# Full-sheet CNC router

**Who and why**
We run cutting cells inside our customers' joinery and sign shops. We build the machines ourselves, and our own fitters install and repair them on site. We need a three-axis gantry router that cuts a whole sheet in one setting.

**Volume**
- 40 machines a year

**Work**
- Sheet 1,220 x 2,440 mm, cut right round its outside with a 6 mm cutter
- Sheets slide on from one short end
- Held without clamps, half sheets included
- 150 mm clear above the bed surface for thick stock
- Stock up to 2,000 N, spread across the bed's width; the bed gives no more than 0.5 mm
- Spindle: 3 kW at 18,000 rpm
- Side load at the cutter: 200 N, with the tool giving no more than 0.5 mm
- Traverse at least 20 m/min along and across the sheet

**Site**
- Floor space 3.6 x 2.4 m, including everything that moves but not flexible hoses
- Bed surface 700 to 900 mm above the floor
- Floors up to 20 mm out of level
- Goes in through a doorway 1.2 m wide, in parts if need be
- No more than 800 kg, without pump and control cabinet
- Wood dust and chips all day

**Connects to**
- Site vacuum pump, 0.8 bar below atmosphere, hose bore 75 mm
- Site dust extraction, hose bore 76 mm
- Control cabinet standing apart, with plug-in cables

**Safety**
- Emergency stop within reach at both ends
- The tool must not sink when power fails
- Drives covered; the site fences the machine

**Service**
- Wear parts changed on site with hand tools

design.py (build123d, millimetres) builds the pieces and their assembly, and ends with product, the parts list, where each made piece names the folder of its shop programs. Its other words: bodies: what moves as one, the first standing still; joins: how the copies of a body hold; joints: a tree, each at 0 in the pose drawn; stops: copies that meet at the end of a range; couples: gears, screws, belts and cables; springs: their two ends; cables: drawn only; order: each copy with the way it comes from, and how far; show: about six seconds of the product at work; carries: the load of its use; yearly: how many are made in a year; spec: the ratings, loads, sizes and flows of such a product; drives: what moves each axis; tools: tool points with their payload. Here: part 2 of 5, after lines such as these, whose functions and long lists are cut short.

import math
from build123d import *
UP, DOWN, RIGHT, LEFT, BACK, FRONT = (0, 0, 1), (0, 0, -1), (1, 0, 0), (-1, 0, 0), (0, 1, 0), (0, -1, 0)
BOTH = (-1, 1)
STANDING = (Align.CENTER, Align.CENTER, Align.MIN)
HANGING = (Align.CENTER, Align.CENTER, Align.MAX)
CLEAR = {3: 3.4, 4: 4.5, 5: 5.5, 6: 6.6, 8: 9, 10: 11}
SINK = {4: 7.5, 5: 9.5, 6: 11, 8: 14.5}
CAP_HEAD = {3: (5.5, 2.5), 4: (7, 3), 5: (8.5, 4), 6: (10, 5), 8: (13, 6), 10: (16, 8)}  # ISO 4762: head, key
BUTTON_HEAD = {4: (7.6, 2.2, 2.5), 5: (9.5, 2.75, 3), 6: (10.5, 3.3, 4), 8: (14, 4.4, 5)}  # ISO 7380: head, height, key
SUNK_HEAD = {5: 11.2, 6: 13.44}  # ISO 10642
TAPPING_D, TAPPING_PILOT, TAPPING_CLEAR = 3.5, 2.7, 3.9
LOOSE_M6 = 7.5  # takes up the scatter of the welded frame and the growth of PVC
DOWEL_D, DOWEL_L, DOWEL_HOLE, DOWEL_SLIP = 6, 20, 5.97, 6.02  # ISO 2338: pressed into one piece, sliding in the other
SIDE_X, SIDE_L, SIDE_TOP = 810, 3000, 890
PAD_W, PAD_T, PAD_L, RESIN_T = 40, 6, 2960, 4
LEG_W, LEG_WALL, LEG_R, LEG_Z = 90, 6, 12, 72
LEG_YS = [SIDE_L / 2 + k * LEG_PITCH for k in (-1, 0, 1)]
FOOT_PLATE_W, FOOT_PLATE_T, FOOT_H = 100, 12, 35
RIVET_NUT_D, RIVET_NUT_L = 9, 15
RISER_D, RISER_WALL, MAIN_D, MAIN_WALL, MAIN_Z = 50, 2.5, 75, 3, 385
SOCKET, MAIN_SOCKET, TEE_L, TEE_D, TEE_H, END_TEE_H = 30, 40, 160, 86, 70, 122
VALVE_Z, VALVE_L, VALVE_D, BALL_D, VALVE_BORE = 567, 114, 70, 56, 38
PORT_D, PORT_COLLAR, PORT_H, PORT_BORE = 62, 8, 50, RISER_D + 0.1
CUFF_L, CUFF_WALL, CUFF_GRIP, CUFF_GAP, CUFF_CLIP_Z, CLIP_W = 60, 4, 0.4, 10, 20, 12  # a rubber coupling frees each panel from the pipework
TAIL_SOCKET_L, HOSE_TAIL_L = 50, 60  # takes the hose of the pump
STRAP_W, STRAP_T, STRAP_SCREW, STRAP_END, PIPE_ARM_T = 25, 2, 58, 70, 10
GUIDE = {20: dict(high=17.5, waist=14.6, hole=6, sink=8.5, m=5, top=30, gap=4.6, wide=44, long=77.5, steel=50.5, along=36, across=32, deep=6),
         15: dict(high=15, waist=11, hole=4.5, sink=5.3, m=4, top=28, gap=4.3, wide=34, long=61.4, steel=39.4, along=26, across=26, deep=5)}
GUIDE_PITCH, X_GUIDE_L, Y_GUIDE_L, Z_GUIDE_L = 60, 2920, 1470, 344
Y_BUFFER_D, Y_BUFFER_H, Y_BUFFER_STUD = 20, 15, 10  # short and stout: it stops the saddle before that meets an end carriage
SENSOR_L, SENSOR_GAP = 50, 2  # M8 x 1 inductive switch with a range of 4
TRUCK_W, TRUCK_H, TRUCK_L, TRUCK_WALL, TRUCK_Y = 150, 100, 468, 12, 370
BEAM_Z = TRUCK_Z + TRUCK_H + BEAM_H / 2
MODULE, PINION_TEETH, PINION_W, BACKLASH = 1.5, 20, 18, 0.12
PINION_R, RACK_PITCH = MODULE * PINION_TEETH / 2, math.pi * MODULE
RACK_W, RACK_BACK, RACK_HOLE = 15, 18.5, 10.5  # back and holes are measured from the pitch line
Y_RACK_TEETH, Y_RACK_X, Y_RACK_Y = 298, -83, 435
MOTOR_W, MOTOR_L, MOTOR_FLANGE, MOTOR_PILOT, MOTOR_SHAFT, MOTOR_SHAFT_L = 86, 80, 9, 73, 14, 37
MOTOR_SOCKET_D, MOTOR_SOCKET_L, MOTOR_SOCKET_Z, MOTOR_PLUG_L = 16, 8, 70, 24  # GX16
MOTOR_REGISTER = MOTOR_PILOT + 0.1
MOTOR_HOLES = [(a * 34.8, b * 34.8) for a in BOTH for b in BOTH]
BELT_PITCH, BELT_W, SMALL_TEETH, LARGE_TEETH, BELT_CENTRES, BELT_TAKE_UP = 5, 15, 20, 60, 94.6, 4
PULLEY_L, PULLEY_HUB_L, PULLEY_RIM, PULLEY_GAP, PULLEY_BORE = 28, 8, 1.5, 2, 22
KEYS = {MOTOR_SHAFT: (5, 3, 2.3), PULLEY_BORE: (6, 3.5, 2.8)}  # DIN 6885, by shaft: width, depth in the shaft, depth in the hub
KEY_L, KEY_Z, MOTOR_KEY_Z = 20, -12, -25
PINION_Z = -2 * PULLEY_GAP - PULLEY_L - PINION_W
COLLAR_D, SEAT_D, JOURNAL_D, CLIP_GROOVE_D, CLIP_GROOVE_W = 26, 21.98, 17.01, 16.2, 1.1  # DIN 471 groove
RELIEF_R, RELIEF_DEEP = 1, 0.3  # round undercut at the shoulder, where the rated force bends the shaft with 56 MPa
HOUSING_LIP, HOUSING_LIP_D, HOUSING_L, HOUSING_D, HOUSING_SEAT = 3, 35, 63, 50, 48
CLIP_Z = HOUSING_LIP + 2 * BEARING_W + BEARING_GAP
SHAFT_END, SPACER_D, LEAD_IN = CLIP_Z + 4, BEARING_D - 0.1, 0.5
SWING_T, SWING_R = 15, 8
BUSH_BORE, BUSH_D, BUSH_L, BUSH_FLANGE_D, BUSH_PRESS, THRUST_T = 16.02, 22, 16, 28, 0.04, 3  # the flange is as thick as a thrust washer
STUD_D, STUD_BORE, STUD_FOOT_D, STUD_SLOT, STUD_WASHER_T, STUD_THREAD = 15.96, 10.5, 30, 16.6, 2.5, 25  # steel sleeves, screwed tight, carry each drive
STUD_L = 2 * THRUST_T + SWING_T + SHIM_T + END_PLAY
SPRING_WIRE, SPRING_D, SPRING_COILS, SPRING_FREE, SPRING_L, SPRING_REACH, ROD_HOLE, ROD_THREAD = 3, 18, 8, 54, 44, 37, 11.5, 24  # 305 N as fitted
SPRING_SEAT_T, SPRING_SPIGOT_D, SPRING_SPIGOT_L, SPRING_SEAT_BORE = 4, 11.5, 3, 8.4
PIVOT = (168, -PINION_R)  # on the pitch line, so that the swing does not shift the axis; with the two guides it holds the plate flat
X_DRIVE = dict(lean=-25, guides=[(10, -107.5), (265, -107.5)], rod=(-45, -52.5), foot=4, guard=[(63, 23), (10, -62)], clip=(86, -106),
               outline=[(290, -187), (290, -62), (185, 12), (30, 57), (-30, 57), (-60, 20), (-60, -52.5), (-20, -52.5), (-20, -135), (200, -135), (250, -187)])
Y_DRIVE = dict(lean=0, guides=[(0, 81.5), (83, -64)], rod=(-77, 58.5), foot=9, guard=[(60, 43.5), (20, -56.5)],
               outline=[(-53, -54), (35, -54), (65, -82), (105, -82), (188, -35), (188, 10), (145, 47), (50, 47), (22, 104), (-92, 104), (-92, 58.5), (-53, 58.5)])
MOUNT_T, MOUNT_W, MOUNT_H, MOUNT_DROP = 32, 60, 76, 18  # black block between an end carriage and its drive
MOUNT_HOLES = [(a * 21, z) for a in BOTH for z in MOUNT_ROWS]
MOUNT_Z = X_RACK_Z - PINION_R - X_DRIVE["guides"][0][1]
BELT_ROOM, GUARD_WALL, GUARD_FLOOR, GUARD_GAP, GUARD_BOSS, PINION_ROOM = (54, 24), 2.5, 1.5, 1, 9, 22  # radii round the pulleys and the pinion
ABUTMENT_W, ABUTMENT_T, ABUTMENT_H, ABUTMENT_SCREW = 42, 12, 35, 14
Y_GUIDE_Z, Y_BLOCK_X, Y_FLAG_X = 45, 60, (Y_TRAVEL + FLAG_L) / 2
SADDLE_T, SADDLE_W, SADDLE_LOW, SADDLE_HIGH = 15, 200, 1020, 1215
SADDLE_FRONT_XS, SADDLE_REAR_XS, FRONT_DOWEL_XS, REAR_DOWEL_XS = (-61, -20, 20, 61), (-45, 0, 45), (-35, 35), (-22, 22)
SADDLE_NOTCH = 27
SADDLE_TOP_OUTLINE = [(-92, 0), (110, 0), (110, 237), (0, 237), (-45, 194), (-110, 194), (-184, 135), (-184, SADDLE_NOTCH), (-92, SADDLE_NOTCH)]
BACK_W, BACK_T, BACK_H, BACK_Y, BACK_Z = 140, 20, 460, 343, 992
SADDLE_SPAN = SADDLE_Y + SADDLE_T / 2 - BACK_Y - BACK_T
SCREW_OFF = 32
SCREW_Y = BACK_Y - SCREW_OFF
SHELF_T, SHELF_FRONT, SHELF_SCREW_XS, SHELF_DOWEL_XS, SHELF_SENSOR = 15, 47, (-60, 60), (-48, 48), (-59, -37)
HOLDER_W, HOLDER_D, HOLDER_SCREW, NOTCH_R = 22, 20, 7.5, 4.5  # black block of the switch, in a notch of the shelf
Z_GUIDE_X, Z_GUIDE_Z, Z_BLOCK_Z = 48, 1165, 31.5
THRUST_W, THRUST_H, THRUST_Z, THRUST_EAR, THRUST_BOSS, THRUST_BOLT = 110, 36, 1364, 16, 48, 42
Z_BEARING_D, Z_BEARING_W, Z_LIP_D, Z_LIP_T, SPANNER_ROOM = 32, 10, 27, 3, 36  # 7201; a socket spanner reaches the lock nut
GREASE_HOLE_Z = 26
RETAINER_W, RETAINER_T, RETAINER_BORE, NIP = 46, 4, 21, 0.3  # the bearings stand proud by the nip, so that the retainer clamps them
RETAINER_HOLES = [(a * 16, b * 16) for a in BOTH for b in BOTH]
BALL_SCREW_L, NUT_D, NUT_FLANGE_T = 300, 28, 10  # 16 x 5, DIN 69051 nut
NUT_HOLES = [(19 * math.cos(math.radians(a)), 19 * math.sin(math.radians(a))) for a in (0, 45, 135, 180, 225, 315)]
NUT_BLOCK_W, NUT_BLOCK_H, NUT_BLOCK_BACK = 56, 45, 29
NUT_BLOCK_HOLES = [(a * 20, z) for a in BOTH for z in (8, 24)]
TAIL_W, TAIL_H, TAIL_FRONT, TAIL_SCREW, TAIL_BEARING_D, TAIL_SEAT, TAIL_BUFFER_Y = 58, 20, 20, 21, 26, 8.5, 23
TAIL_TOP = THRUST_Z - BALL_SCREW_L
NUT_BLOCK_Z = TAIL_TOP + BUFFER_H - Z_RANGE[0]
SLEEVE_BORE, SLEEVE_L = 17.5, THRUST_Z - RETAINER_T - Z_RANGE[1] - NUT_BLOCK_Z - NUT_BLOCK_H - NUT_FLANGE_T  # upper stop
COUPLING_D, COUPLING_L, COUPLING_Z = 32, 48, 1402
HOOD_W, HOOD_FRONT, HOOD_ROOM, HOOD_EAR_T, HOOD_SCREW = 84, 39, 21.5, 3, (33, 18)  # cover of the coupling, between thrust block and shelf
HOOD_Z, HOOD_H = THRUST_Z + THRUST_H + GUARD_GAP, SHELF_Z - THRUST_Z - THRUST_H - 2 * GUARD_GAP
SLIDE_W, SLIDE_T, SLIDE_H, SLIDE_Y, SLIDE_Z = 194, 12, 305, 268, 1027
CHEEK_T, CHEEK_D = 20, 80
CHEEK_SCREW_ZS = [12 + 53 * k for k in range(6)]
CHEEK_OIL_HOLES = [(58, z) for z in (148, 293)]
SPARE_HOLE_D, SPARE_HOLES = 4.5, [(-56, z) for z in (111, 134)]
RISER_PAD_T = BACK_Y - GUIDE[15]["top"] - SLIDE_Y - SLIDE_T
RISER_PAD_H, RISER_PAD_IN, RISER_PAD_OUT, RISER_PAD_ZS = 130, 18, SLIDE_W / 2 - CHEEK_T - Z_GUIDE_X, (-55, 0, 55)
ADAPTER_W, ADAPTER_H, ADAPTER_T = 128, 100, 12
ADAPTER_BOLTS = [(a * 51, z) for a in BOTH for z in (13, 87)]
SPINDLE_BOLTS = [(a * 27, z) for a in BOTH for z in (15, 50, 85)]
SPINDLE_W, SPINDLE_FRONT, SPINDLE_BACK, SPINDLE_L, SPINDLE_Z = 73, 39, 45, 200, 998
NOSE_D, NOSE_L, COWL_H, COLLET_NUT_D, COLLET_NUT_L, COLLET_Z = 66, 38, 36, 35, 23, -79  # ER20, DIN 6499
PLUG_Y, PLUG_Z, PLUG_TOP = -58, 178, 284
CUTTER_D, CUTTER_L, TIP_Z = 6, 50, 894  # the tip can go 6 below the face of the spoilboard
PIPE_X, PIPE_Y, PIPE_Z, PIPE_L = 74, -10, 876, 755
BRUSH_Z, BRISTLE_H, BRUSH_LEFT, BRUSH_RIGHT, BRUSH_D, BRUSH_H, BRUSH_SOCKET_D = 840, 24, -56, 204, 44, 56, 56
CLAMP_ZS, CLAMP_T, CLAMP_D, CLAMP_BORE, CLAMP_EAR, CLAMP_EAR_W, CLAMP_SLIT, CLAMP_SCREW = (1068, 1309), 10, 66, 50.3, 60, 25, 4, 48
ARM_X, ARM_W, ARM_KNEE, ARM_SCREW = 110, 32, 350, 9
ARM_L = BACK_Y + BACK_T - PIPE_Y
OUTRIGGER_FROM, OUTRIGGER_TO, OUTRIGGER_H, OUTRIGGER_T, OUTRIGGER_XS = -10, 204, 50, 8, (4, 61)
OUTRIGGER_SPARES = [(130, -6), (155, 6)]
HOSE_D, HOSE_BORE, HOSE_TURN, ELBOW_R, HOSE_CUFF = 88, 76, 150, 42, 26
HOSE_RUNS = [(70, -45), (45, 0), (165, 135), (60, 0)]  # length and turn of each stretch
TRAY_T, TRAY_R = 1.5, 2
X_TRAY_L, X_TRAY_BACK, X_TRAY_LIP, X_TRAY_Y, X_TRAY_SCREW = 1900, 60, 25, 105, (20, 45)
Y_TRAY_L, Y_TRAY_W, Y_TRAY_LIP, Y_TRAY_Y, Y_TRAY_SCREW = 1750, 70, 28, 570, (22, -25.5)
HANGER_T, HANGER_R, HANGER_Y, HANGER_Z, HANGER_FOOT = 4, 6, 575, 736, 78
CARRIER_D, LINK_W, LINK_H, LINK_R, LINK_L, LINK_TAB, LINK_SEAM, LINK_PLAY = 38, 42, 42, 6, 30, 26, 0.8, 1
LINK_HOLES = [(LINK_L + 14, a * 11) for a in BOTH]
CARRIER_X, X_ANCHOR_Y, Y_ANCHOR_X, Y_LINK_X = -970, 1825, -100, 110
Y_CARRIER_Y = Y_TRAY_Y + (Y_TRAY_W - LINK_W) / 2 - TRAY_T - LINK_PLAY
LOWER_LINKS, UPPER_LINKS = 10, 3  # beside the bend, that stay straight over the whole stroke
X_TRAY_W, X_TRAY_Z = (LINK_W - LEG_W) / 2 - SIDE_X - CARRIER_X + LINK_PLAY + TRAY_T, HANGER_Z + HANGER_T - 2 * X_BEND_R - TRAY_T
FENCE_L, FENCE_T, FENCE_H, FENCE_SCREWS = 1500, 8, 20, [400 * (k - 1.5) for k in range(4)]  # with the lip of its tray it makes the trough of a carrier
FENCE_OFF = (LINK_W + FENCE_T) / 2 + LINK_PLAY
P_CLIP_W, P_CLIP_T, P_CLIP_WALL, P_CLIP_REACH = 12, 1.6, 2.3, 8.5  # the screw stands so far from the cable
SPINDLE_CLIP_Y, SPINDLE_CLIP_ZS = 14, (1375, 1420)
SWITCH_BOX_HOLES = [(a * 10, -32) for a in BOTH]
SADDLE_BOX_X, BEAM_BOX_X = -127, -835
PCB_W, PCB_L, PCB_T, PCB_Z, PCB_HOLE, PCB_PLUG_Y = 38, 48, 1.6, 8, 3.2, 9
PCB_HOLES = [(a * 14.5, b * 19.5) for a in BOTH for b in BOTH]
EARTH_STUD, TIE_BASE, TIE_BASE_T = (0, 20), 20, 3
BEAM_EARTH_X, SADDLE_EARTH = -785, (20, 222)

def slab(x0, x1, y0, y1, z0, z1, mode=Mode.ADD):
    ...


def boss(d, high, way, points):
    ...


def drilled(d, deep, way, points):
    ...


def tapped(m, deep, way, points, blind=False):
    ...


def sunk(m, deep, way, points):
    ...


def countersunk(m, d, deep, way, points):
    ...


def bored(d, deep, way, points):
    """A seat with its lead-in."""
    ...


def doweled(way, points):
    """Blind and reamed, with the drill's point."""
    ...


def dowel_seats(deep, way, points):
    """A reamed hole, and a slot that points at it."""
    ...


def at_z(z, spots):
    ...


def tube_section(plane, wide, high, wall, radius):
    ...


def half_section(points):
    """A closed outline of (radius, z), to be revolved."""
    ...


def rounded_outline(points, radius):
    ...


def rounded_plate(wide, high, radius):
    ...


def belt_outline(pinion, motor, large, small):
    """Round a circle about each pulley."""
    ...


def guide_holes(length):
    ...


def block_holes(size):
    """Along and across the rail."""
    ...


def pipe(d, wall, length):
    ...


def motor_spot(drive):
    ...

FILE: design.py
def swing_stud(drive):
    """Its foot is clamped to the aluminium, and the plate swings free on its journal."""
    with BuildPart() as stud:
        boss(STUD_D, STUD_L, UP, [(0, 0, 0)])
        chamfer(stud.edges().sort_by(Axis.Z)[-1], 0.3)
        boss(STUD_FOOT_D, drive["foot"], DOWN, [(0, 0, 0)])
        drilled(STUD_BORE, STUD_L + drive["foot"], UP, [(0, 0, STUD_L)])
    return stud.part


def make_x_swing_stud():
    return swing_stud(X_DRIVE)


def make_y_swing_stud():
    return swing_stud(Y_DRIVE)


def make_spring_seat():
    with BuildPart() as seat:
        boss(SPRING_D, SPRING_SEAT_T, UP, [(0, 0, 0)])
        boss(SPRING_SPIGOT_D, SPRING_SPIGOT_L, UP, [(0, 0, SPRING_SEAT_T)])
        drilled(SPRING_SEAT_BORE, SPRING_SEAT_T + SPRING_SPIGOT_L, DOWN, [(0, 0, 0)])
    return seat.part


def pinion_outline():
    """Involute teeth, the first of them on +x."""
    pressure = math.radians(20)
    base, root, tip = PINION_R * math.cos(pressure), PINION_R - 1.25 * MODULE, PINION_R + MODULE

    def flank(tooth, side, radius):
        roll = math.acos(min(base / radius, 1))
        half = (RACK_PITCH / 2 - BACKLASH) / (2 * PINION_R) + math.tan(pressure) - pressure - math.tan(roll) + roll
        angle = 2 * math.pi * tooth / PINION_TEETH + side * half
        return radius * math.cos(angle), radius * math.sin(angle)

    with BuildSketch() as gear:
        with BuildLine():
            for k in range(PINION_TEETH):
                for s in BOTH:
                    Line(flank(k, s, root), flank(k, s, base))
                    Spline(*[flank(k, s, base + (tip - base) * i / 4) for i in range(5)])
                RadiusArc(flank(k, -1, tip), flank(k, 1, tip), -tip)
                RadiusArc(flank(k, 1, root), flank(k + 1, -1, root), -root)
        make_face()
    return gear.sketch


def keyway_outline(d, z):
    """On the floor of the keyway in a shaft of that size, toward +x."""
    wide, deep, _ = KEYS[d]
    with BuildSketch(Plane.YZ.offset(d / 2 - deep)) as outline:
        with Locations((0, z)):
            SlotOverall(KEY_L, wide, rotation=90)
    return outline.sketch


def make_pinion_shaft():
    r, run_out = JOURNAL_D / 2, HOUSING_LIP + RELIEF_R + math.sqrt(RELIEF_R ** 2 - (RELIEF_R - RELIEF_DEEP) ** 2)
    with BuildPart() as shaft:
        with BuildSketch(Plane.XZ):  # journal with its undercut
            with BuildLine():
                edge = Polyline((r, run_out), (r, SHAFT_END - LEAD_IN), (r - LEAD_IN, SHAFT_END), (0, SHAFT_END), (0, HOUSING_LIP), (r - RELIEF_DEEP + RELIEF_R, HOUSING_LIP))
                RadiusArc(edge @ 1, edge @ 0, RELIEF_R)
            make_face()
        revolve(axis=Axis.Z)
        boss(SEAT_D, HOUSING_LIP + PULLEY_GAP + PULLEY_L, DOWN, [(0, 0, HOUSING_LIP)])
        boss(COLLAR_D, PULLEY_GAP, UP, [(0, 0, PINION_Z + PINION_W)])
        extrude(Pos(0, 0, PINION_Z) * pinion_outline(), PINION_W)
        with BuildSketch(Plane.XY.offset(CLIP_Z)):
            Circle(JOURNAL_D)
            Circle(CLIP_GROOVE_D / 2, mode=Mode.SUBTRACT)
        extrude(amount=CLIP_GROOVE_W, mode=Mode.SUBTRACT)
        extrude(keyway_outline(PULLEY_BORE, KEY_Z), KEYS[PULLEY_BORE][0], mode=Mode.SUBTRACT)
    return shaft.part


# ---- Saddle

Y_PINION = Vector(Y_RACK_X, Y_RACK_Y + PINION_R - BACK_Y - BACK_T)  # on the saddle's top plate


def make_saddle_top():
    pinion, up = Y_PINION, Vector(0, 0, SADDLE_T)
    abutment = pinion + Vector(Y_DRIVE["rod"]) + Vector(0, ABUTMENT_T / 2 - SPRING_REACH)
    with BuildPart() as plate:
        extrude(rounded_outline(SADDLE_TOP_OUTLINE, SWING_R), SADDLE_T)
        extrude(belt_outline(pinion, pinion + motor_spot(Y_DRIVE), *BELT_ROOM), SADDLE_T, UP, mode=Mode.SUBTRACT)
        sunk(6, SADDLE_T, UP, [(x, SADDLE_SPAN, SADDLE_T) for x in SADDLE_REAR_XS])
        dowel_seats(SADDLE_T, UP, [(x, SADDLE_SPAN, SADDLE_T) for x in REAR_DOWEL_XS])
        tapped(10, SADDLE_T, UP, [pinion + Vector(p) + up for p in (PIVOT, *Y_DRIVE["guides"])])
        tapped(5, SADDLE_T, UP, [abutment + Vector(s * ABUTMENT_SCREW, 0) + up for s in BOTH])
        tapped(4, SADDLE_T, UP, [(Y_LINK_X - x, Y_CARRIER_Y - BACK_Y - BACK_T + y, SADDLE_T) for x, y in LINK_HOLES])
        tapped(5, SADDLE_T, UP, [(*SADDLE_EARTH, SADDLE_T)])
        drilled(TAPPING_CLEAR, SADDLE_T, UP, [pinion + Vector(p) + up for p in Y_DRIVE["guard"]])
        tapped(6, 14, FRONT, [(x, 0, SADDLE_T / 2) for x in SADDLE_FRONT_XS], blind=True)
        doweled(FRONT, [(x, 0, SADDLE_T / 2) for x in FRONT_DOWEL_XS])
        tapped(4, 10, FRONT, [(SADDLE_BOX_X + x, SADDLE_NOTCH, SADDLE_T / 2) for x, _ in SWITCH_BOX_HOLES], blind=True)
    return plate.part


def make_saddle_bottom():
    with BuildPart() as plate:
        slab(-BACK_W / 2, BACK_W / 2, 0, SADDLE_SPAN + SADDLE_T / 2 + 3, -SADDLE_T, 0)
        sunk(6, SADDLE_T, DOWN, [(x, SADDLE_SPAN, -SADDLE_T) for x in SADDLE_REAR_XS])
        tapped(6, 14, FRONT, [(x, 0, -SADDLE_T / 2) for x in SADDLE_FRONT_XS], blind=True)
    return plate.part


def make_saddle_rear():
    low, high = SADDLE_LOW - BEAM_Z, SADDLE_HIGH - BEAM_Z
    with BuildPart() as plate:
        slab(-SADDLE_W / 2, SADDLE_W / 2, 0, SADDLE_T, low, high)
        drilled(CLEAR[5], SADDLE_T, BACK, [(a * Y_BLOCK_X + x, SADDLE_T, b * Y_GUIDE_Z + z) for a in BOTH for b in BOTH for x, z in block_holes(20)])
        tapped(8, SADDLE_T, BACK, [(0, SADDLE_T, 0)])  # M8 x 1 for the home switch
        doweled(UP, [(x, SADDLE_T / 2, high) for x in REAR_DOWEL_XS])
        for way, z in ((UP, high), (DOWN, low)):
            tapped(6, 14, way, [(x, SADDLE_T / 2, z) for x in SADDLE_REAR_XS], blind=True)
        for s in BOTH:
            tapped(6, Y_BUFFER_STUD + 2, (s, 0, 0), [(s * SADDLE_W / 2, SADDLE_T / 2, 0)], blind=True)
    return plate.part


# ---- Z unit

SADDLE_LEVELS = (SADDLE_LOW - SADDLE_T / 2, SADDLE_HIGH + SADDLE_T / 2)


def make_z_back_plate():
    with BuildPart() as plate:
        slab(-BACK_W / 2, BACK_W / 2, 0, BACK_T, 0, BACK_H)
        tapped(4, 12, FRONT, [(s * Z_GUIDE_X, 0, Z_GUIDE_Z - BACK_Z + z) for s in BOTH for z in guide_holes(Z_GUIDE_L)], blind=True)
        sunk(6, BACK_T, FRONT, [(x, 0, z - BACK_Z) for x in SADDLE_FRONT_XS for z in SADDLE_LEVELS])
        dowel_seats(BACK_T, FRONT, [(x, 0, SADDLE_LEVELS[1] - BACK_Z) for x in FRONT_DOWEL_XS])
        sunk(6, BACK_T, FRONT, [(x, 0, z - BACK_Z) for x in OUTRIGGER_XS for z in CLAMP_ZS])
        tapped(8, BACK_T, FRONT, [(s * THRUST_BOLT, 0, THRUST_Z + THRUST_H / 2 - BACK_Z) for s in BOTH])
        tapped(6, BACK_T, FRONT, [(s * TAIL_SCREW, 0, TAIL_TOP - TAIL_H / 2 - BACK_Z) for s in BOTH])
        tapped(6, 14, UP, [(x, BACK_T / 2, BACK_H) for x in SHELF_SCREW_XS], blind=True)
        doweled(UP, [(x, BACK_T / 2, BACK_H) for x in SHELF_DOWEL_XS])
        tapped(4, 8, FRONT, [(s * HOOD_SCREW[0], 0, HOOD_Z + HOOD_SCREW[1] - BACK_Z) for s in BOTH], blind=True)
        tapped(5, 11, RIGHT, [(BACK_W / 2, SPINDLE_CLIP_Y, z - BACK_Z) for z in SPINDLE_CLIP_ZS], blind=True)
    return plate.part


def make_coupling_cover():
    """Open toward the back plate; its brim closes the bore of the motor shelf."""
    half, outside = HOOD_W / 2, HOOD_ROOM + GUARD_WALL
    with BuildPart() as cover:
        slab(-half, half, SCREW_OFF - HOOD_EAR_T, SCREW_OFF, 0, HOOD_H)
        slab(-half, half, -HOOD_FRONT, SCREW_OFF, HOOD_H - GUARD_WALL, HOOD_H)
        slab(-outside, outside, -outside, SCREW_OFF, 0, HOOD_H)
        slab(-HOOD_ROOM, HOOD_ROOM, -HOOD_ROOM, SCREW_OFF, 0, HOOD_H, Mode.SUBTRACT)
        drilled(CLEAR[4], HOOD_EAR_T, FRONT, [(s * HOOD_SCREW[0], SCREW_OFF - HOOD_EAR_T, HOOD_SCREW[1]) for s in BOTH])
    return cover.part


def make_motor_shelf():
    notch = Vector(SHELF_SENSOR) + Vector(HOLDER_W / 2 + NOTCH_R, HOLDER_D / 2)
    with BuildPart() as shelf:
        slab(-BACK_W / 2, BACK_W / 2, -SHELF_FRONT, SCREW_OFF + BACK_T, 0, SHELF_T)
        fillet(shelf.edges().filter_by(Axis.Z).group_by(Axis.Y)[0], 4)
        slab(-BACK_W / 2, notch.X, -SHELF_FRONT, notch.Y, 0, SHELF_T, Mode.SUBTRACT)
        fillet(shelf.edges().filter_by(Axis.Z).sort_by_distance(notch)[0], NOTCH_R)
        bored(MOTOR_REGISTER, SHELF_T, UP, [(0, 0, SHELF_T)])
        tapped(6, SHELF_T, UP, at_z(SHELF_T, MOTOR_HOLES))
        sunk(6, SHELF_T, UP, [(x, SCREW_OFF + BACK_T / 2, SHELF_T) for x in SHELF_SCREW_XS])
        dowel_seats(SHELF_T, UP, [(x, SCREW_OFF + BACK_T / 2, SHELF_T) for x in SHELF_DOWEL_XS])
        tapped(3, 8, FRONT, [(SHELF_SENSOR[0] + s * HOLDER_SCREW, notch.Y, SHELF_T / 2) for s in BOTH], blind=True)
    return shelf.part


def make_switch_holder():
    with BuildPart() as holder:
        Box(HOLDER_W, HOLDER_D, SHELF_T, align=STANDING)
        tapped(8, SHELF_T, DOWN, [(0, 0, 0)])  # M8 x 1 for the home switch
        drilled(CLEAR[3], HOLDER_D, FRONT, [(s * HOLDER_SCREW, -HOLDER_D / 2, SHELF_T / 2) for s in BOTH])
    return holder.part


def make_thrust_block():
    ear, half = SCREW_OFF - THRUST_EAR, THRUST_BOSS / 2
    with BuildPart() as block:
        slab(-THRUST_W / 2, THRUST_W / 2, ear, SCREW_OFF, NIP, THRUST_H)
        slab(-half, half, -half, ear, NIP, THRUST_H)
        fillet(block.edges().filter_by(Axis.Z).filter_by_position(Axis.X, -half, half), 8.5)
        bored(Z_BEARING_D, 2 * Z_BEARING_W - NIP, DOWN, [(0, 0, NIP)])
        drilled(Z_LIP_D, THRUST_H, DOWN, [(0, 0, 0)])
        drilled(SPANNER_ROOM, THRUST_H - 2 * Z_BEARING_W - Z_LIP_T, UP, [(0, 0, THRUST_H)])
        tapped(4, half - Z_LIP_D / 2, FRONT, [(0, -half, GREASE_HOLE_Z)])
        tapped(4, 10, DOWN, at_z(NIP, RETAINER_HOLES), blind=True)
        drilled(CLEAR[8], THRUST_EAR, BACK, [(s * THRUST_BOLT, SCREW_OFF, THRUST_H / 2) for s in BOTH])
    return block.part


def make_bearing_retainer():
    with BuildPart() as plate:
        extrude(rounded_plate(RETAINER_W, RETAINER_W, 7), RETAINER_T)
        drilled(RETAINER_BORE, RETAINER_T, DOWN, [(0, 0, 0)])
        drilled(CLEAR[4], RETAINER_T, DOWN, at_z(0, RETAINER_HOLES))
    return plate.part


def make_stop_sleeve():
    return pipe(NUT_D, (NUT_D - SLEEVE_BORE) / 2, SLEEVE_L)


def make_tail_block():
    with BuildPart() as block:
        slab(-TAIL_W / 2, TAIL_W / 2, -TAIL_FRONT, SCREW_OFF, -TAIL_H, 0)
        bored(TAIL_BEARING_D, TAIL_SEAT, UP, [(0, 0, 0)])  # the outer ring floats
        drilled(TAIL_BEARING_D - 4, TAIL_H, UP, [(0, 0, 0)])
        tapped(4, 10, UP, [(0, TAIL_BUFFER_Y, 0)], blind=True)
        drilled(CLEAR[6], TAIL_FRONT + SCREW_OFF, FRONT, [(s * TAIL_SCREW, -TAIL_FRONT, -TAIL_H / 2) for s in BOTH])
    return block.part


def make_nut_block():
    front = SLIDE_Y + SLIDE_T - SCREW_Y
    with BuildPart() as block:
        slab(-NUT_BLOCK_W / 2, NUT_BLOCK_W / 2, front, NUT_BLOCK_BACK, 0, NUT_BLOCK_H)
        bored(NUT_D + 0.5, NUT_BLOCK_H, DOWN, [(0, 0, 0)])
        tapped(5, 12, UP, at_z(NUT_BLOCK_H, NUT_HOLES), blind=True)
        tapped(6, 13, FRONT, [(x, front, z) for x, z in NUT_BLOCK_HOLES], blind=True)
    return block.part


def make_slide_plate():
    with BuildPart() as plate:
        slab(-SLIDE_W / 2, SLIDE_W / 2, 0, SLIDE_T, 0, SLIDE_H)
        sunk(6, SLIDE_T, FRONT, [(s * (SLIDE_W - CHEEK_T) / 2, 0, z) for s in BOTH for z in CHEEK_SCREW_ZS])
        sunk(6, SLIDE_T, FRONT, [(x, 0, NUT_BLOCK_Z - SLIDE_Z + z) for x, z in NUT_BLOCK_HOLES])
        tapped(8, SLIDE_T, FRONT, [(x, 0, z) for x, z in ADAPTER_BOLTS])
        drilled(SPARE_HOLE_D, SLIDE_T, FRONT, [(x, 0, z) for x, z in SPARE_HOLES])
    return plate.part


def make_slide_cheek():
    with BuildPart() as cheek:
        slab(-CHEEK_T / 2, CHEEK_T / 2, 0, CHEEK_D, 0, SLIDE_H)
        tapped(6, 13, FRONT, [(0, 0, z) for z in CHEEK_SCREW_ZS], blind=True)
        drilled(CLEAR[6], CHEEK_T, RIGHT, [(CHEEK_T / 2, RISER_PAD_T / 2, Z_GUIDE_Z - SLIDE_Z + z) for z in RISER_PAD_ZS])
        tapped(6, CHEEK_T, RIGHT, [(CHEEK_T / 2, y, z) for y, z in CHEEK_OIL_HOLES])
    return cheek.part


def make_guide_pad():
    with BuildPart() as pad:
        slab(-RISER_PAD_IN, RISER_PAD_OUT, 0, RISER_PAD_T, -RISER_PAD_H / 2, RISER_PAD_H / 2)
        sunk(4, RISER_PAD_T, FRONT, [(x, 0, s * Z_BLOCK_Z + z) for s in BOTH for z, x in block_holes(15)])
        tapped(6, 12, RIGHT, [(RISER_PAD_OUT, RISER_PAD_T / 2, z) for z in RISER_PAD_ZS], blind=True)
    return pad.part


def make_spindle_plate():
    with BuildPart() as plate:
        slab(-ADAPTER_W / 2, ADAPTER_W / 2, -ADAPTER_T, 0, 0, ADAPTER_H)
        fillet(plate.edges().filter_by(Axis.Y), 3)
        sunk(6, ADAPTER_T, BACK, [(x, 0, z) for x, z in SPINDLE_BOLTS])
        drilled(CLEAR[8], ADAPTER_T, BACK, [(x, 0, z) for x, z in ADAPTER_BOLTS])
    return plate.part


def make_clamp_outrigger():
    with BuildPart() as bar:
        slab(OUTRIGGER_FROM, OUTRIGGER_TO, -OUTRIGGER_H / 2, OUTRIGGER_H / 2, 0, OUTRIGGER_T)
        fillet(bar.edges().filter_by(Axis.Z), 4)
        tapped(6, OUTRIGGER_T, DOWN, [(x, 0, 0) for x in OUTRIGGER_XS])
        drilled(CLEAR[8], OUTRIGGER_T, DOWN, at_z(0, OUTRIGGER_SPARES))
        countersunk(5, SUNK_HEAD[5], OUTRIGGER_T, UP, [(PIPE_X + ARM_X + s * ARM_SCREW, 0, OUTRIGGER_T) for s in BOTH])
    return bar.part


def clamp_outline():
    near, far = ARM_X - ARM_W / 2, ARM_X + ARM_W / 2
    with BuildSketch() as outline:
        Polygon((-ARM_W / 2, 0), (ARM_W / 2, 0), (far, ARM_KNEE), (far, ARM_L), (near, ARM_L), (near, ARM_KNEE), align=None)
        Circle(CLAMP_D / 2)
        Rectangle(CLAMP_EAR, CLAMP_EAR_W, align=(Align.MIN, Align.CENTER))
        fillet([v for v in outline.vertices() if abs(math.hypot(v.X, v.Y) - CLAMP_D / 2) < 0.01], 6)
    return outline.sketch


def make_pipe_clamp():
    with BuildPart() as clamp:
        extrude(clamp_outline(), CLAMP_T / 2, both=True)
        bored(CLAMP_BORE, CLAMP_T, UP, [(0, 0, CLAMP_T / 2)])
        slab(0, CLAMP_EAR, -CLAMP_SLIT / 2, CLAMP_SLIT / 2, -CLAMP_T, CLAMP_T, Mode.SUBTRACT)
        drilled(CLEAR[5], CLAMP_EAR_W / 2, FRONT, [(CLAMP_SCREW, -CLAMP_EAR_W / 2, 0)])
        tapped(5, CLAMP_EAR_W / 2, BACK, [(CLAMP_SCREW, CLAMP_EAR_W / 2, 0)])
        tapped(5, 14, BACK, [(ARM_X + s * ARM_SCREW, ARM_L, 0) for s in BOTH], blind=True)
    return clamp.part


# ---- Cable ways

def bent_section(wide, first, second, thick, radius):
    """A floor from y = 0 to wide with a wall of each height at its edges; no second wall if that is 0."""
    with BuildSketch(Plane.YZ) as section:
        Rectangle(wide, thick, align=Align.MIN)
        Rectangle(thick, first, align=Align.MIN)
        corners = [(0, 0, radius + thick), (thick, thick, radius)]
        if second:
            with Locations((wide - thick, 0)):
                Rectangle(thick, second, align=Align.MIN)
            corners += [(wide, 0, radius + thick), (wide - thick, thick, radius)]
        for y, z, r in corners:
            fillet(section.vertices().sort_by_distance((y, z, 0))[0], r)
    return section.sketch


def make_x_tray():
    out = -SIDE_X - LEG_W / 2 - CARRIER_X
    with BuildPart() as tray:
        extrude(bent_section(X_TRAY_W, X_TRAY_BACK, X_TRAY_LIP, TRAY_T, TRAY_R), X_TRAY_L)
        drilled(LOOSE_M6, TRAY_T, FRONT, [(y - X_TRAY_Y + s * X_TRAY_SCREW[0], 0, X_TRAY_SCREW[1]) for y in LEG_YS[:2] for s in BOTH])
        drilled(CLEAR[4], TRAY_T, DOWN, [(X_ANCHOR_Y - X_TRAY_Y + x, out + y, 0) for x, y in LINK_HOLES])
        drilled(CLEAR[4], TRAY_T, DOWN, [(FENCE_L / 2 + x, out - FENCE_OFF, 0) for x in FENCE_SCREWS])
    return tray.part


def make_y_tray():
    with BuildPart() as tray:
        extrude(bent_section(Y_TRAY_W, Y_TRAY_LIP, Y_TRAY_LIP, TRAY_T, TRAY_R), Y_TRAY_L / 2, both=True)
        drilled(CLEAR[5], TRAY_T, DOWN, [(a * SIDE_X + b * Y_TRAY_SCREW[0], Y_TRAY_W / 2 + Y_TRAY_SCREW[1], 0) for a in BOTH for b in BOTH])
        drilled(CLEAR[4], TRAY_T, DOWN, [(Y_ANCHOR_X - x, Y_TRAY_W / 2 + Y_CARRIER_Y - Y_TRAY_Y + y, 0) for x, y in LINK_HOLES])
        drilled(CLEAR[4], TRAY_T, DOWN, [((Y_TRAY_L - FENCE_L) / 2 + x, Y_TRAY_W / 2 + Y_CARRIER_Y - Y_TRAY_Y - FENCE_OFF, 0) for x in FENCE_SCREWS])
    return tray.part


def make_carrier_fence():
    with BuildPart() as fence:
        Box(FENCE_L, FENCE_T, FENCE_H, align=STANDING)
        tapped(4, 11, DOWN, [(x, 0, 0) for x in FENCE_SCREWS], blind=True)
    return fence.part


def make_carrier_hanger():
    drop, out = MOUNT_Z - HANGER_Z, -SIDE_X - TRUCK_W / 2 - MOUNT_T - CARRIER_X
    with BuildPart() as hanger:
        extrude(bent_section(HANGER_FOOT, drop + MOUNT_H - MOUNT_DROP, 0, HANGER_T, HANGER_R), MOUNT_W / 2, both=True)
        drilled(CLEAR[6], HANGER_T, FRONT, [(x, 0, drop + z) for x, z in MOUNT_HOLES])
        drilled(CLEAR[4], HANGER_T, DOWN, [(x - MOUNT_W / 2, out + y, 0) for x, y in LINK_HOLES])
    return hanger.part


def make_switch_board():
    with BuildPart() as board:
        Box(PCB_W, PCB_L, PCB_T, align=STANDING)
        drilled(PCB_HOLE, PCB_T, DOWN, at_z(0, PCB_HOLES))
    return board.part


# ---- Bought parts

def hexagon(flats, z):
    with BuildSketch(Plane.XY.offset(z)) as outline:
        RegularPolygon(flats / 2, 6, major_radius=False)
    return outline.sketch


def turned(points):
    with BuildPart() as part:
        revolve(half_section(points), Axis.Z)
    return part.part


def ring(bore, d, thick):
    return pipe(d, (d - bore) / 2, thick)


def make_cap_screw(m, length):
    head, key = CAP_HEAD[m]
    with BuildPart() as screw:
        boss(head, m, UP, [(0, 0, 0)])
        chamfer(screw.edges().sort_by(Axis.Z)[-1], m / 10)
        boss(m, length, DOWN, [(0, 0, 0)])
        extrude(hexagon(key, m), -0.55 * m, mode=Mode.SUBTRACT)
    return screw.part


def make_button_screw(m, length):
    head, high, key = BUTTON_HEAD[m]
    with BuildPart() as screw:
        boss(head, high, UP, [(0, 0, 0)])
        fillet(screw.edges().sort_by(Axis.Z)[-1], 0.85 * high)
        boss(m, length, DOWN, [(0, 0, 0)])
        extrude(hexagon(key, high), -0.6 * high, mode=Mode.SUBTRACT)
    return screw.part


def make_countersunk_screw(m, length):
    head = SUNK_HEAD[m] / 2
    with BuildPart() as screw:
        revolve(half_section([(0, -length), (m / 2, -length), (m / 2, m / 2 - head), (head, 0), (0, 0)]), Axis.Z)
        extrude(hexagon(m - 2, 0), -m / 2, mode=Mode.SUBTRACT)
    return screw.part


def make_tapping_screw(length):
    r = TAPPING_D / 2
    with BuildPart() as screw:
        revolve(half_section([(0, -length), (0.35, -length), (r, 2.8 - length), (r, 0), (3.3, 0), (3.3, 1.7), (2.25, 2.9), (0, 2.9)]), Axis.Z)
        extrude(hexagon(2.5, 2.9), -1.5, mode=Mode.SUBTRACT)
    return screw.part


def make_set_screw(m, length):
    with BuildPart() as screw:
        boss(m, length, DOWN, [(0, 0, 0)])
        extrude(hexagon(m / 2, 0), -length / 2, mode=Mode.SUBTRACT)
    return screw.part


def make_nut(m, flats, high):
    with BuildPart() as nut:
        extrude(hexagon(flats, 0), high)
        drilled(m, high, DOWN, [(0, 0, 0)])
    return nut.part


def make_lock_nut():
    with BuildPart() as nut:  # GUK 12 x 1
        add(ring(12, 21, 7.6))
        with PolarLocations(11, 4):
            Box(4, 3, 7.6, align=STANDING, mode=Mode.SUBTRACT)
    return nut.part


def make_flange_nut():
    with BuildPart() as nut:  # DIN 6923 M6
        add(make_nut(6, 10, 6))
        add(ring(6, 14.2, 1.5))
    return nut.part


def make_rivet_nut():
    r = RIVET_NUT_D / 2
    return turned([(3, -RIVET_NUT_L), (r, -RIVET_NUT_L), (r, 0), (3.8, 0), (3.8, -7), (3, -7)])


def make_outer_ring(bore, d, wide):
    """With the balls and the recessed seals."""
    a, b, c = bore / 2, d / 2 - 3, d / 2
    return turned([(a, 0.3), (b, 0.3), (b, 0), (c, 0), (c, wide), (b, wide), (b, wide - 0.3), (a, wide - 0.3)])


def make_inner_ring(bore, d, wide, corner):
    a, b = bore / 2, d / 2
    return turned([(a, corner), (a + corner, 0), (b, 0), (b, wide), (a + corner, wide), (a, wide - corner)])


def make_dowel():
    return turned([(0, 0), (2.6, 0), (DOWEL_D / 2, 1), (DOWEL_D / 2, DOWEL_L - 1), (2.6, DOWEL_L), (0, DOWEL_L)])


def make_circlip(bore, d, thick):
    with BuildPart() as clip:
        add(ring(bore, d, thick))
        slab(0, d, -bore / 10, bore / 10, 0, thick, Mode.SUBTRACT)
    return clip.part


def make_key(d):
    """As it sits in a shaft of that size."""
    with BuildPart() as key:
        extrude(keyway_outline(d, 0), KEYS[d][0])
    return key.part


def hub_keyway(bore, z0, z1):
    wide, _, deep = KEYS[bore]
    slab(0, bore / 2 + deep, -wide / 2, wide / 2, z0, z1, Mode.SUBTRACT)


def make_bush():
    a, b, c, end = BUSH_BORE / 2, (BUSH_D + BUSH_PRESS) / 2, BUSH_FLANGE_D / 2, THRUST_T - BUSH_L
    return turned([(a, end), (b - 0.4, end), (b, end + 0.4), (b, 0), (c, 0), (c, THRUST_T), (a, THRUST_T)])


def make_rail_bed():
    with BuildPart() as bed:
        Box(PAD_W, PAD_L, RESIN_T, align=HANGING)
        drilled(CLEAR[5], RESIN_T, UP, [(0, y, 0) for y in guide_holes(X_GUIDE_L)])  # left by waxed plugs
    return bed.part


def make_mesh_spring():
    return pipe(SPRING_D, SPRING_WIRE, SPRING_L)


def make_buffer(d, high, m, stud):
    r = d / 2
    return turned([(0, -stud), (m / 2, -stud), (m / 2, 0), (r, 0), (r, high - 2), (r - 2, high), (0, high)])


def make_levelling_foot():
    with BuildPart() as foot:
        revolve(half_section([(0, -FOOT_H), (40, -FOOT_H), (40, 5 - FOOT_H), (16, -14), (8, -14), (8, 80), (0, 80)]), Axis.Z)
        extrude(hexagon(24, 0), -9)
    return foot.part


def rail_section(size, play):
    w, n, h = size / 2 + play, GUIDE[size]["waist"] / 2 + play, GUIDE[size]["high"]
    half = [(w, 0), (w, h * 0.45), (n, h * 0.58), (n, h * 0.68), (w, h * 0.8), (w, h * 0.95 + play), (w - h * 0.05, h + play)]
    with BuildSketch(Plane.YZ) as section:
        Polygon(*half, *[(-y, z) for y, z in half[::-1]], align=None)
    return section.sketch


def make_guide_rail(size, length):
    g = GUIDE[size]
    with BuildPart() as rail:
        extrude(rail_section(size, 0), length / 2, both=True)
        with Locations(*[(x, 0, g["high"]) for x in guide_holes(length)]):
            CounterBoreHole(g["hole"] / 2, SINK[g["m"]] / 2, g["sink"])
    return rail.part


def make_guide_block(size):
    g = GUIDE[size]
    with BuildPart() as block:
        slab(-g["steel"] / 2, g["steel"] / 2, -g["wide"] / 2, g["wide"] / 2, g["gap"], g["top"])
        slab(-g["long"] / 2, g["long"] / 2, 0.5 - g["wide"] / 2, g["wide"] / 2 - 0.5, g["gap"], g["top"] - 1)  # end caps with wipers
        if size == 20:
            boss(6, 8, RIGHT, [(g["long"] / 2, 0, g["top"] - 6)])  # grease nipple
        extrude(rail_section(size, 0.05), g["long"], both=True, mode=Mode.SUBTRACT)
        tapped(g["m"], g["deep"], UP, at_z(g["top"], block_holes(size)))
    return block.part

def make_rack(teeth, holes):
    """Pitch line on the x axis, teeth toward +y, half a gap at each end."""
    slope, end, root = math.tan(math.radians(20)), teeth * RACK_PITCH / 2, -1.25 * MODULE
    tooth = [(s * (RACK_PITCH / 4 - slope * y), y) for s, y in ((1, root), (1, MODULE), (-1, MODULE), (-1, root))]
    with BuildPart() as rack:
        with BuildSketch():
            Polygon((-end, root), (-end, -RACK_BACK), (end, -RACK_BACK), (end, root), *[(end - (k + 0.5) * RACK_PITCH + x, y) for k in range(teeth) for x, y in tooth], align=None)
        extrude(amount=RACK_W)
        with Locations(*[(x, -RACK_HOLE, RACK_W) for x in holes]):
            CounterBoreHole(CLEAR[5] / 2, SINK[5] / 2, 5.5, RACK_W)
    return rack.part


def make_motor():
    with BuildPart() as motor:  # the flange's face is z = 0, the body stands above it
        Box(MOTOR_W, MOTOR_W, MOTOR_L, align=STANDING)
        chamfer(motor.edges().filter_by(Axis.Z), 5)
        with BuildSketch(Plane.XY.offset(MOTOR_FLANGE)):  # room for the screw heads
            with GridLocations(MOTOR_W, MOTOR_W, 2, 2):
                RectangleRounded(30, 30, 7)
        extrude(amount=MOTOR_L, mode=Mode.SUBTRACT)
        for z in (MOTOR_FLANGE + 6, MOTOR_L - 20):  # seams of the end caps
            extrude(tube_section(Plane.XY.offset(z), MOTOR_W + 1, MOTOR_W + 1, 1, 2), 0.6, mode=Mode.SUBTRACT)
        boss(MOTOR_PILOT, 2, DOWN, [(0, 0, 0)])
        boss(MOTOR_SOCKET_D, MOTOR_SOCKET_L, FRONT, [(0, -MOTOR_W / 2, MOTOR_SOCKET_Z)])
        drilled(6.5, MOTOR_FLANGE, DOWN, at_z(0, MOTOR_HOLES))
        drilled(MOTOR_SHAFT + 0.1, MOTOR_L - 4, DOWN, [(0, 0, -2)])
        drilled(51, 44, DOWN, [(0, 0, 15)])  # stator bore
    return motor.part


def make_z_brake():
    return turned([(0, 0), (25, 0), (25, 22), (23, 24), (0, 24)])


def make_motor_plug():
    r = MOTOR_SOCKET_D / 2
    return turned([(0, 0), (r, 0), (r, -6), (r + 1.5, -6), (r + 1.5, 3), (r, 3), (r, 16), (6, 19), (6, MOTOR_PLUG_L), (0, MOTOR_PLUG_L)])


def make_motor_rotor():
    with BuildPart() as rotor:
        boss(MOTOR_SHAFT, MOTOR_SHAFT_L + MOTOR_L - 7, UP, [(0, 0, -MOTOR_SHAFT_L)])
        chamfer(rotor.edges().sort_by(Axis.Z)[0], 0.8)
        boss(50, 43.6, UP, [(0, 0, 15.2)])
        extrude(keyway_outline(MOTOR_SHAFT, MOTOR_KEY_Z), KEYS[MOTOR_SHAFT][0], mode=Mode.SUBTRACT)
    return rotor.part


def make_pulley(teeth, bore, hub, m):
    """Hub's end on z = 0, teeth below, keyway and set screw toward +x."""
    r = teeth * BELT_PITCH / (2 * math.pi) - 0.57
    with BuildPart() as pulley:
        with BuildSketch(Plane.XY.offset(-PULLEY_L)):
            Circle(r)
            with PolarLocations(r - 0.55, teeth):
                Circle(1.6, mode=Mode.SUBTRACT)
        extrude(amount=PULLEY_L - PULLEY_HUB_L)
        boss(2 * r + 4.6, PULLEY_RIM, UP, [(0, 0, -PULLEY_L), (0, 0, -PULLEY_HUB_L - PULLEY_RIM)])
        boss(hub, PULLEY_HUB_L, DOWN, [(0, 0, 0)])
        drilled(bore, PULLEY_L, UP, [(0, 0, 0)])
        hub_keyway(bore, -PULLEY_L, 0)
        tapped(m, hub / 2, RIGHT, [(hub / 2, 0, -PULLEY_HUB_L / 2)])
    return pulley.part


def make_belt():
    large, small = (n * BELT_PITCH / (2 * math.pi) for n in (LARGE_TEETH, SMALL_TEETH))
    with BuildPart() as belt:
        for grow, mode in ((1.17, Mode.ADD), (-0.55, Mode.SUBTRACT)):
            extrude(belt_outline(Vector(), Vector(BELT_CENTRES, 0), large + grow, small + grow), BELT_W / 2, both=True, mode=mode)
    return belt.part


def make_ball_screw():
    end = -BALL_SCREW_L
    return turned([(0, end - 11), (5, end - 11), (5, end - 9.1), (4.8, end - 9.1), (4.8, end - 8), (5, end - 8), (5, end), (8, end), (8, 0), (6, 0), (6, 34), (5, 34), (5, 57), (4.5, 57.5), (0, 57.5)])


def make_ball_nut():
    with BuildPart() as nut:
        boss(48, 10, UP, [(0, 0, 0)])
        Box(48, 40, 10, align=STANDING, mode=Mode.INTERSECT)
        boss(NUT_D, 40, DOWN, [(0, 0, 0)])
        drilled(16.1, 50, UP, [(0, 0, 10)])
        drilled(CLEAR[5], 10, DOWN, at_z(0, NUT_HOLES))
    return nut.part


def make_coupling():
    r = COUPLING_D / 2
    with BuildPart() as coupling:
        revolve(half_section([(5, 0), (r, 0), (r, 18), (r - 1, 18), (r - 1, 30), (r, 30), (r, COUPLING_L), (MOTOR_SHAFT / 2, COUPLING_L), (MOTOR_SHAFT / 2, 24), (5, 24)]), Axis.Z)
        hub_keyway(MOTOR_SHAFT, 24, COUPLING_L)
        for z in (0, COUPLING_L - 12):  # slit and screw of each clamp hub
            slab(-r, 0, -0.6, 0.6, z, z + 12, Mode.SUBTRACT)
            drilled(7, 9, FRONT, [(-11, -r, z + 6)])
    return coupling.part


def make_home_switch():
    return turned([(0, 0), (4, 0), (4, SENSOR_L), (3, SENSOR_L), (3, SENSOR_L + 4), (0, SENSOR_L + 4)])


def spindle_outline(z):
    with BuildSketch(Plane.XY.offset(z)) as outline:
        with Locations((0, (SPINDLE_BACK - SPINDLE_FRONT) / 2)):
            Rectangle(SPINDLE_W, SPINDLE_BACK + SPINDLE_FRONT)
        chamfer(outline.vertices(), 3)
    return outline.sketch


def make_spindle_housing():
    with BuildPart() as housing:
        extrude(spindle_outline(0), SPINDLE_L)
        drilled(62, SPINDLE_L - 22, DOWN, [(0, 0, 0)])
        drilled(32, 22, UP, [(0, 0, SPINDLE_L)])
        drilled(8, SPINDLE_L, DOWN, [(s * 30, y, 0) for s in BOTH for y in (-31, 27)])  # cooling air ducts
        with Locations(*[(s * SPINDLE_W / 2, y, 0) for s in BOTH for y in (-18, 18)]):  # flutes of the extrusion
            Box(3, 5, SPINDLE_L, align=STANDING, mode=Mode.SUBTRACT)
        tapped(6, 12, BACK, [(x, SPINDLE_BACK, SLIDE_Z - SPINDLE_Z + z) for x, z in SPINDLE_BOLTS])
    return housing.part


def make_spindle_rating_plate():
    with BuildPart() as plate:
        slab(-12, 12, -SPINDLE_FRONT - 0.8, -SPINDLE_FRONT, 6, 54)
    return plate.part


def make_spindle_cap():
    with BuildPart() as cap:
        boss(16, 1.5, FRONT, [(-11, -SPINDLE_FRONT, 96)])
    return cap.part


def make_spindle_screw():
    with BuildPart() as head:
        boss(7, 2, FRONT, [(-27, -SPINDLE_FRONT, 133)])
        drilled(2.5, 1.5, FRONT, [(-27, -SPINDLE_FRONT - 2, 133)])
    return head.part


def make_spindle_stator():
    return turned([(18.3, 45), (21, 45), (21, 28), (29, 28), (29, 45), (31, 45), (31, 150), (29, 150), (29, 167), (21, 167), (21, 150), (18.3, 150)])


def make_spindle_nose():
    r = NOSE_D / 2
    return turned([(12.7, -NOSE_L), (r - 4, -NOSE_L), (r, 4 - NOSE_L), (r, 0), (23.5, 0), (23.5, -28), (12.7, -28), (12.7, -31), (16, -31), (16, -34), (12.7, -34)])


def make_spindle_cowl():
    with BuildPart() as cowl:
        extrude(spindle_outline(0), COWL_H)
        chamfer(cowl.edges().group_by(Axis.Z)[-1], 4)
        slab(-34, 34, -35, 40, 0, COWL_H - 5, Mode.SUBTRACT)
        with BuildSketch(Plane.XY.offset(COWL_H)):  # air inlet
            with GridLocations(1, 8, 1, 7):
                SlotOverall(50, 4)
        extrude(amount=-5, mode=Mode.SUBTRACT)
    return cowl.part


def make_spindle_plug():
    with BuildPart() as plug:
        boss(40, 6, FRONT, [(0, -SPINDLE_FRONT, PLUG_Z)])
        boss(28, 35, FRONT, [(0, -SPINDLE_FRONT, PLUG_Z)])
        fillet(plug.edges().sort_by(Axis.Y)[0], 3)
        boss(23, PLUG_TOP - PLUG_Z, UP, [(0, PLUG_Y, PLUG_Z)])
        boss(27, 16, UP, [(0, PLUG_Y, PLUG_Z + 32), (0, PLUG_Y, PLUG_TOP - 20)])
        boss(5, 8, FRONT, [(a * 12, -SPINDLE_FRONT, PLUG_Z + b * 12) for a in BOTH for b in BOTH])  # heads of the flange screws
    return plug.part


def make_spindle_shaft():
    low = COLLET_Z + 5
    with BuildPart() as shaft:  # with its cage rotor and fan
        revolve(half_section([(10, low), (12.5, low), (12.5, -3.9), (15, -3.9), (15, 45), (18, 45), (18, 150), (10, 150), (10, 179.9), (7.5, 179.9), (7.5, 224), (0, 224), (0, low + 32), (6.3, low + 32), (6.3, low + 26)]), Axis.Z)
        with Locations((0, 0, 214)):
            with PolarLocations(17, 7):
                Box(24, 1.5, 16, rotation=(35, 0, 0))
    return shaft.part


def make_collet_nut():
    r = COLLET_NUT_D / 2
    with BuildPart() as nut:
        revolve(half_section([(8, 0), (r - 4, 0), (r, 4), (r, COLLET_NUT_L - 2), (r - 2, COLLET_NUT_L), (12.5, COLLET_NUT_L), (12.5, 4), (10, 4)]), Axis.Z)
        with PolarLocations(r, 6):
            Box(5, 20, 11, align=STANDING, mode=Mode.SUBTRACT)
    return nut.part


def make_collet():
    with BuildPart() as collet:
        revolve(half_section([(CUTTER_D / 2 - 0.02, 0), (8, 0), (10, 4), (10, 5), (6.3, 31), (CUTTER_D / 2 - 0.02, 31)]), Axis.Z)
        with PolarLocations(7, 6):
            Box(10, 0.5, 26, align=STANDING, mode=Mode.SUBTRACT)
    return collet.part


def make_cutter():
    with BuildPart() as cutter:
        boss(CUTTER_D, CUTTER_L, UP, [(0, 0, 0)])
        with PolarLocations(2.4, 2):  # two straight flutes
            Cylinder(1.7, 22, align=STANDING, mode=Mode.SUBTRACT)
    return cutter.part


def make_brush_head():
    top, half = BRUSH_H - BRISTLE_H, BRUSH_D / 2
    with BuildPart() as head:
        slab(BRUSH_LEFT, BRUSH_RIGHT, -half, half, 0, 18)
        chamfer(head.edges().group_by(Axis.Z)[-1], 7)
        slab(BRUSH_LEFT + 2, 45, 1 - half, half - 1, 4, top - 2)
        boss(BRUSH_SOCKET_D, top - 4, UP, [(0, 0, 4)])
        slab(BRUSH_LEFT + 6, BRUSH_RIGHT - 6, 6 - half, half - 6, 0, 11, Mode.SUBTRACT)
        drilled(RISER_D + 0.1, BRUSH_Z + BRUSH_H - PIPE_Z, UP, [(0, 0, top)])
        drilled(RISER_D - 10, top - 6, UP, [(0, 0, top)])
    return head.part


def make_bristles():
    with BuildPart() as skirt:
        extrude(tube_section(Plane(((BRUSH_LEFT + BRUSH_RIGHT) / 2, 0, 0)), BRUSH_RIGHT - BRUSH_LEFT, BRUSH_D, 4, 6), -BRISTLE_H)
    return skirt.part


def make_dust_elbow():
    r = HOSE_BORE / 2
    with BuildPart() as elbow:
        with BuildSketch():
            Circle(r)
            Circle(r - 3, mode=Mode.SUBTRACT)
        revolve(axis=Axis((ELBOW_R, 0, 0), BACK), revolution_arc=90)
        extrude(elbow.faces().sort_by(Axis.X)[-1], HOSE_CUFF)
        revolve(half_section([(RISER_D / 2 + 0.05, -24), (29, -24), (r, -10), (r, 0), (22, 0), (22, -3), (RISER_D / 2 + 0.05, -3)]), Axis.Z)
    return elbow.part


def make_dust_hose():
    """The first loop of the hose."""
    spot, angle = Vector(HOSE_CUFF, 0, 0), 0
    stations = [Plane((0, 0, 0), BACK, RIGHT), Plane(spot, BACK, RIGHT)]
    for length, turn in HOSE_RUNS:
        steps = round(length / 6)
        for _ in range(steps):
            spot += Vector(length / steps, 0, 0).rotate(Axis.Y, -angle - turn / steps / 2)
            angle += turn / steps
            stations.append(Plane(spot, BACK, Vector(RIGHT).rotate(Axis.Y, -angle)))
    ribs = [Face(Wire.make_circle(HOSE_D / 2 if k > 1 and k % 2 == 0 else HOSE_BORE / 2 + 2, p)) for k, p in enumerate(stations)]
    with BuildPart() as hose:
        loft(ribs, ruled=True)
        loft([Face(Wire.make_circle(HOSE_BORE / 2, p)) for p in stations], ruled=True, mode=Mode.SUBTRACT)
    return hose.part


def make_hose_clip(d):
    with BuildPart() as clip:
        add(ring(d, d + 1.6, CLIP_W))
        slab(d / 2 + 0.3, d / 2 + 10, -10, 10, 0, CLIP_W)
    return clip.part


def make_zone_flange():
    r = RISER_D / 2
    return turned([(21, -PORT_H), (r - 2, -PORT_H), (r, 2 - PORT_H), (r, -PORT_COLLAR), (PORT_D / 2, -PORT_COLLAR), (PORT_D / 2, 0), (r, 0), (r, 25), (21, 25)])


def make_hose_tail():
    r, bore, end = MAIN_D / 2, MAIN_D / 2 - 4, TAIL_SOCKET_L + HOSE_TAIL_L
    return turned([(r + 0.05, 0), (TEE_D / 2, 0), (TEE_D / 2, TAIL_SOCKET_L), (r, TAIL_SOCKET_L), (r, end - 12), (r + 1.5, end - 12), (r - 1, end), (bore, end), (bore, MAIN_SOCKET), (r + 0.05, MAIN_SOCKET)])


def make_pipe_strap():
    r = TEE_D / 2
    with BuildPart() as strap:
        with BuildSketch(Plane.XZ):
            with Locations((0, r - STRAP_T / 2)):
                Rectangle(2 * STRAP_END, STRAP_T)
            for radius, mode in ((r + STRAP_T, Mode.ADD), (r, Mode.SUBTRACT)):
                Circle(radius, mode=mode)
                Rectangle(2 * radius, r, align=(Align.CENTER, Align.MIN), mode=mode)
        extrude(amount=STRAP_W / 2, both=True)
        split(bisect_by=Plane.XY.offset(r), keep=Keep.BOTTOM)
        drilled(CLEAR[6], STRAP_T, UP, [(s * STRAP_SCREW, 0, r) for s in BOTH])
    return strap.part


def make_tee(branch_d, high):
    with BuildPart() as tee:
        boss(TEE_D, TEE_L, BACK, [(0, -TEE_L / 2, 0)])
        boss(branch_d, high, UP, [(0, 0, 0)])
        boss(branch_d + 5, high / 5, DOWN, [(0, 0, high)])
        for s in BOTH:
            boss(TEE_D + 4, 8, (0, -s, 0), [(0, s * TEE_L / 2, 0)])
            drilled(MAIN_D + 0.1, MAIN_SOCKET, (0, s, 0), [(0, s * TEE_L / 2, 0)])
        drilled(MAIN_D - 2 * MAIN_WALL, TEE_L, FRONT, [(0, -TEE_L / 2, 0)])
        drilled(RISER_D - 2 * RISER_WALL, high, UP, [(0, 0, high)])
        drilled(RISER_D + 0.1, SOCKET, UP, [(0, 0, high)])
    return tee.part


def make_manifold_plug():
    r = MAIN_D / 2
    return turned([(0, 2), (r - 4, 2), (r - 4, -MAIN_SOCKET), (r, -MAIN_SOCKET), (r, 0), (TEE_D / 2, 0), (TEE_D / 2, 6), (0, 6)])


def make_valve_body():
    r, end = VALVE_D / 2, VALVE_L / 2
    with BuildPart() as body:
        revolve(half_section([(0, -end), (r - 2, -end), (r - 2, -22), (r + 2, -14), (r + 2, 14), (r - 2, 22), (r - 2, end), (0, end)]), Axis.Z)
        boss(26, 48, RIGHT, [(0, 0, 0)])
        Sphere(BALL_D / 2 + 0.05, rotation=(0, 0, 90), mode=Mode.SUBTRACT)
        drilled(VALVE_BORE, VALVE_L, UP, [(0, 0, end)])
        drilled(14.1, 48, RIGHT, [(48, 0, 0)])
        for s in BOTH:
            drilled(RISER_D + 0.1, SOCKET, (0, 0, s), [(0, 0, s * end)])
    return body.part


def make_valve_handle():
    with BuildPart() as handle:  # with its stem and ball
        Sphere(BALL_D / 2, rotation=(0, 0, 90))
        boss(14, 50, RIGHT, [(0, 0, 0)])
        drilled(VALVE_BORE, BALL_D, UP, [(0, 0, BALL_D / 2)])
        with BuildSketch(Plane.YZ.offset(48.2)):
            Circle(16)
            SlotOverall(100, 18, rotation=90)
        extrude(amount=28)
    return handle.part


def link_section():
    with BuildSketch(Plane.YZ) as section:
        with Locations((0, LINK_H / 2)):
            RectangleRounded(LINK_W, LINK_H, LINK_R)
            Circle(CARRIER_D / 2 + 0.3, mode=Mode.SUBTRACT)
    return section.sketch


def make_carrier_end():
    with BuildPart() as link:
        extrude(link_section(), LINK_L)
        slab(LINK_L, LINK_L + LINK_TAB, 4 - LINK_W / 2, LINK_W / 2 - 4, 0, 3)
        drilled(CLEAR[4], 3, DOWN, at_z(0, LINK_HOLES))
    return link.part


def make_carrier(radius):
    """The links of a closed cable carrier in its bend, which lies toward -x, and next to it."""
    middle, count = Axis((0, 0, LINK_H / 2 + radius), BACK), round(math.pi * radius / LINK_L)
    seam = tube_section(Plane((0, 0, LINK_H / 2), BACK, RIGHT), LINK_W + 2, LINK_H + 2, 1 + LINK_SEAM, LINK_R + 1).face()
    seams = [seam.rotate(middle, 180 * (k + 0.5) / count) for k in range(count)]
    with BuildPart() as chain:
        revolve(link_section(), middle, 180)
        for z, links in ((0, LOWER_LINKS), (2 * radius, UPPER_LINKS)):
            extrude(Pos(0, 0, z) * link_section(), links * LINK_L)
            seams += [Pos((k + 0.5) * LINK_L, 0, z) * seam for k in range(links)]
        extrude(seams, LINK_SEAM, mode=Mode.SUBTRACT)
    return chain.part


def make_p_clip(d):
    """Its screw is on the z axis, and the cable runs along x."""
    middle = (-P_CLIP_W / 2, P_CLIP_REACH + d / 2, P_CLIP_WALL + d / 2)
    with BuildPart() as clip:
        slab(-P_CLIP_W / 2, P_CLIP_W / 2, -P_CLIP_W / 2, middle[1], 0, P_CLIP_T)
        boss(d + 2 * P_CLIP_WALL - 0.2, P_CLIP_W, RIGHT, [middle])
        drilled(d, P_CLIP_W, LEFT, [middle])
        drilled(5.3, P_CLIP_T, DOWN, [(0, 0, 0)])
    return clip.part


def make_cable_tie(d):
    with BuildPart() as tie:  # on its adhesive base; the cable runs along x
        extrude(rounded_plate(TIE_BASE, TIE_BASE, 2), TIE_BASE_T)
        boss(d + 2.6, 4, RIGHT, [(-2, 0, TIE_BASE_T + d / 2 + 0.5)])
        drilled(d + 0.2, 4, LEFT, [(-2, 0, TIE_BASE_T + d / 2 + 0.5)])
    return tie.part


def make_earth_lug():
    with BuildPart() as lug:
        add(ring(5.3, 10, 0.8))
        slab(-18, -4, -2.5, 2.5, 0, 0.8)
        slab(-18, -10, -2.5, 2.5, 0, 4)
    return lug.part
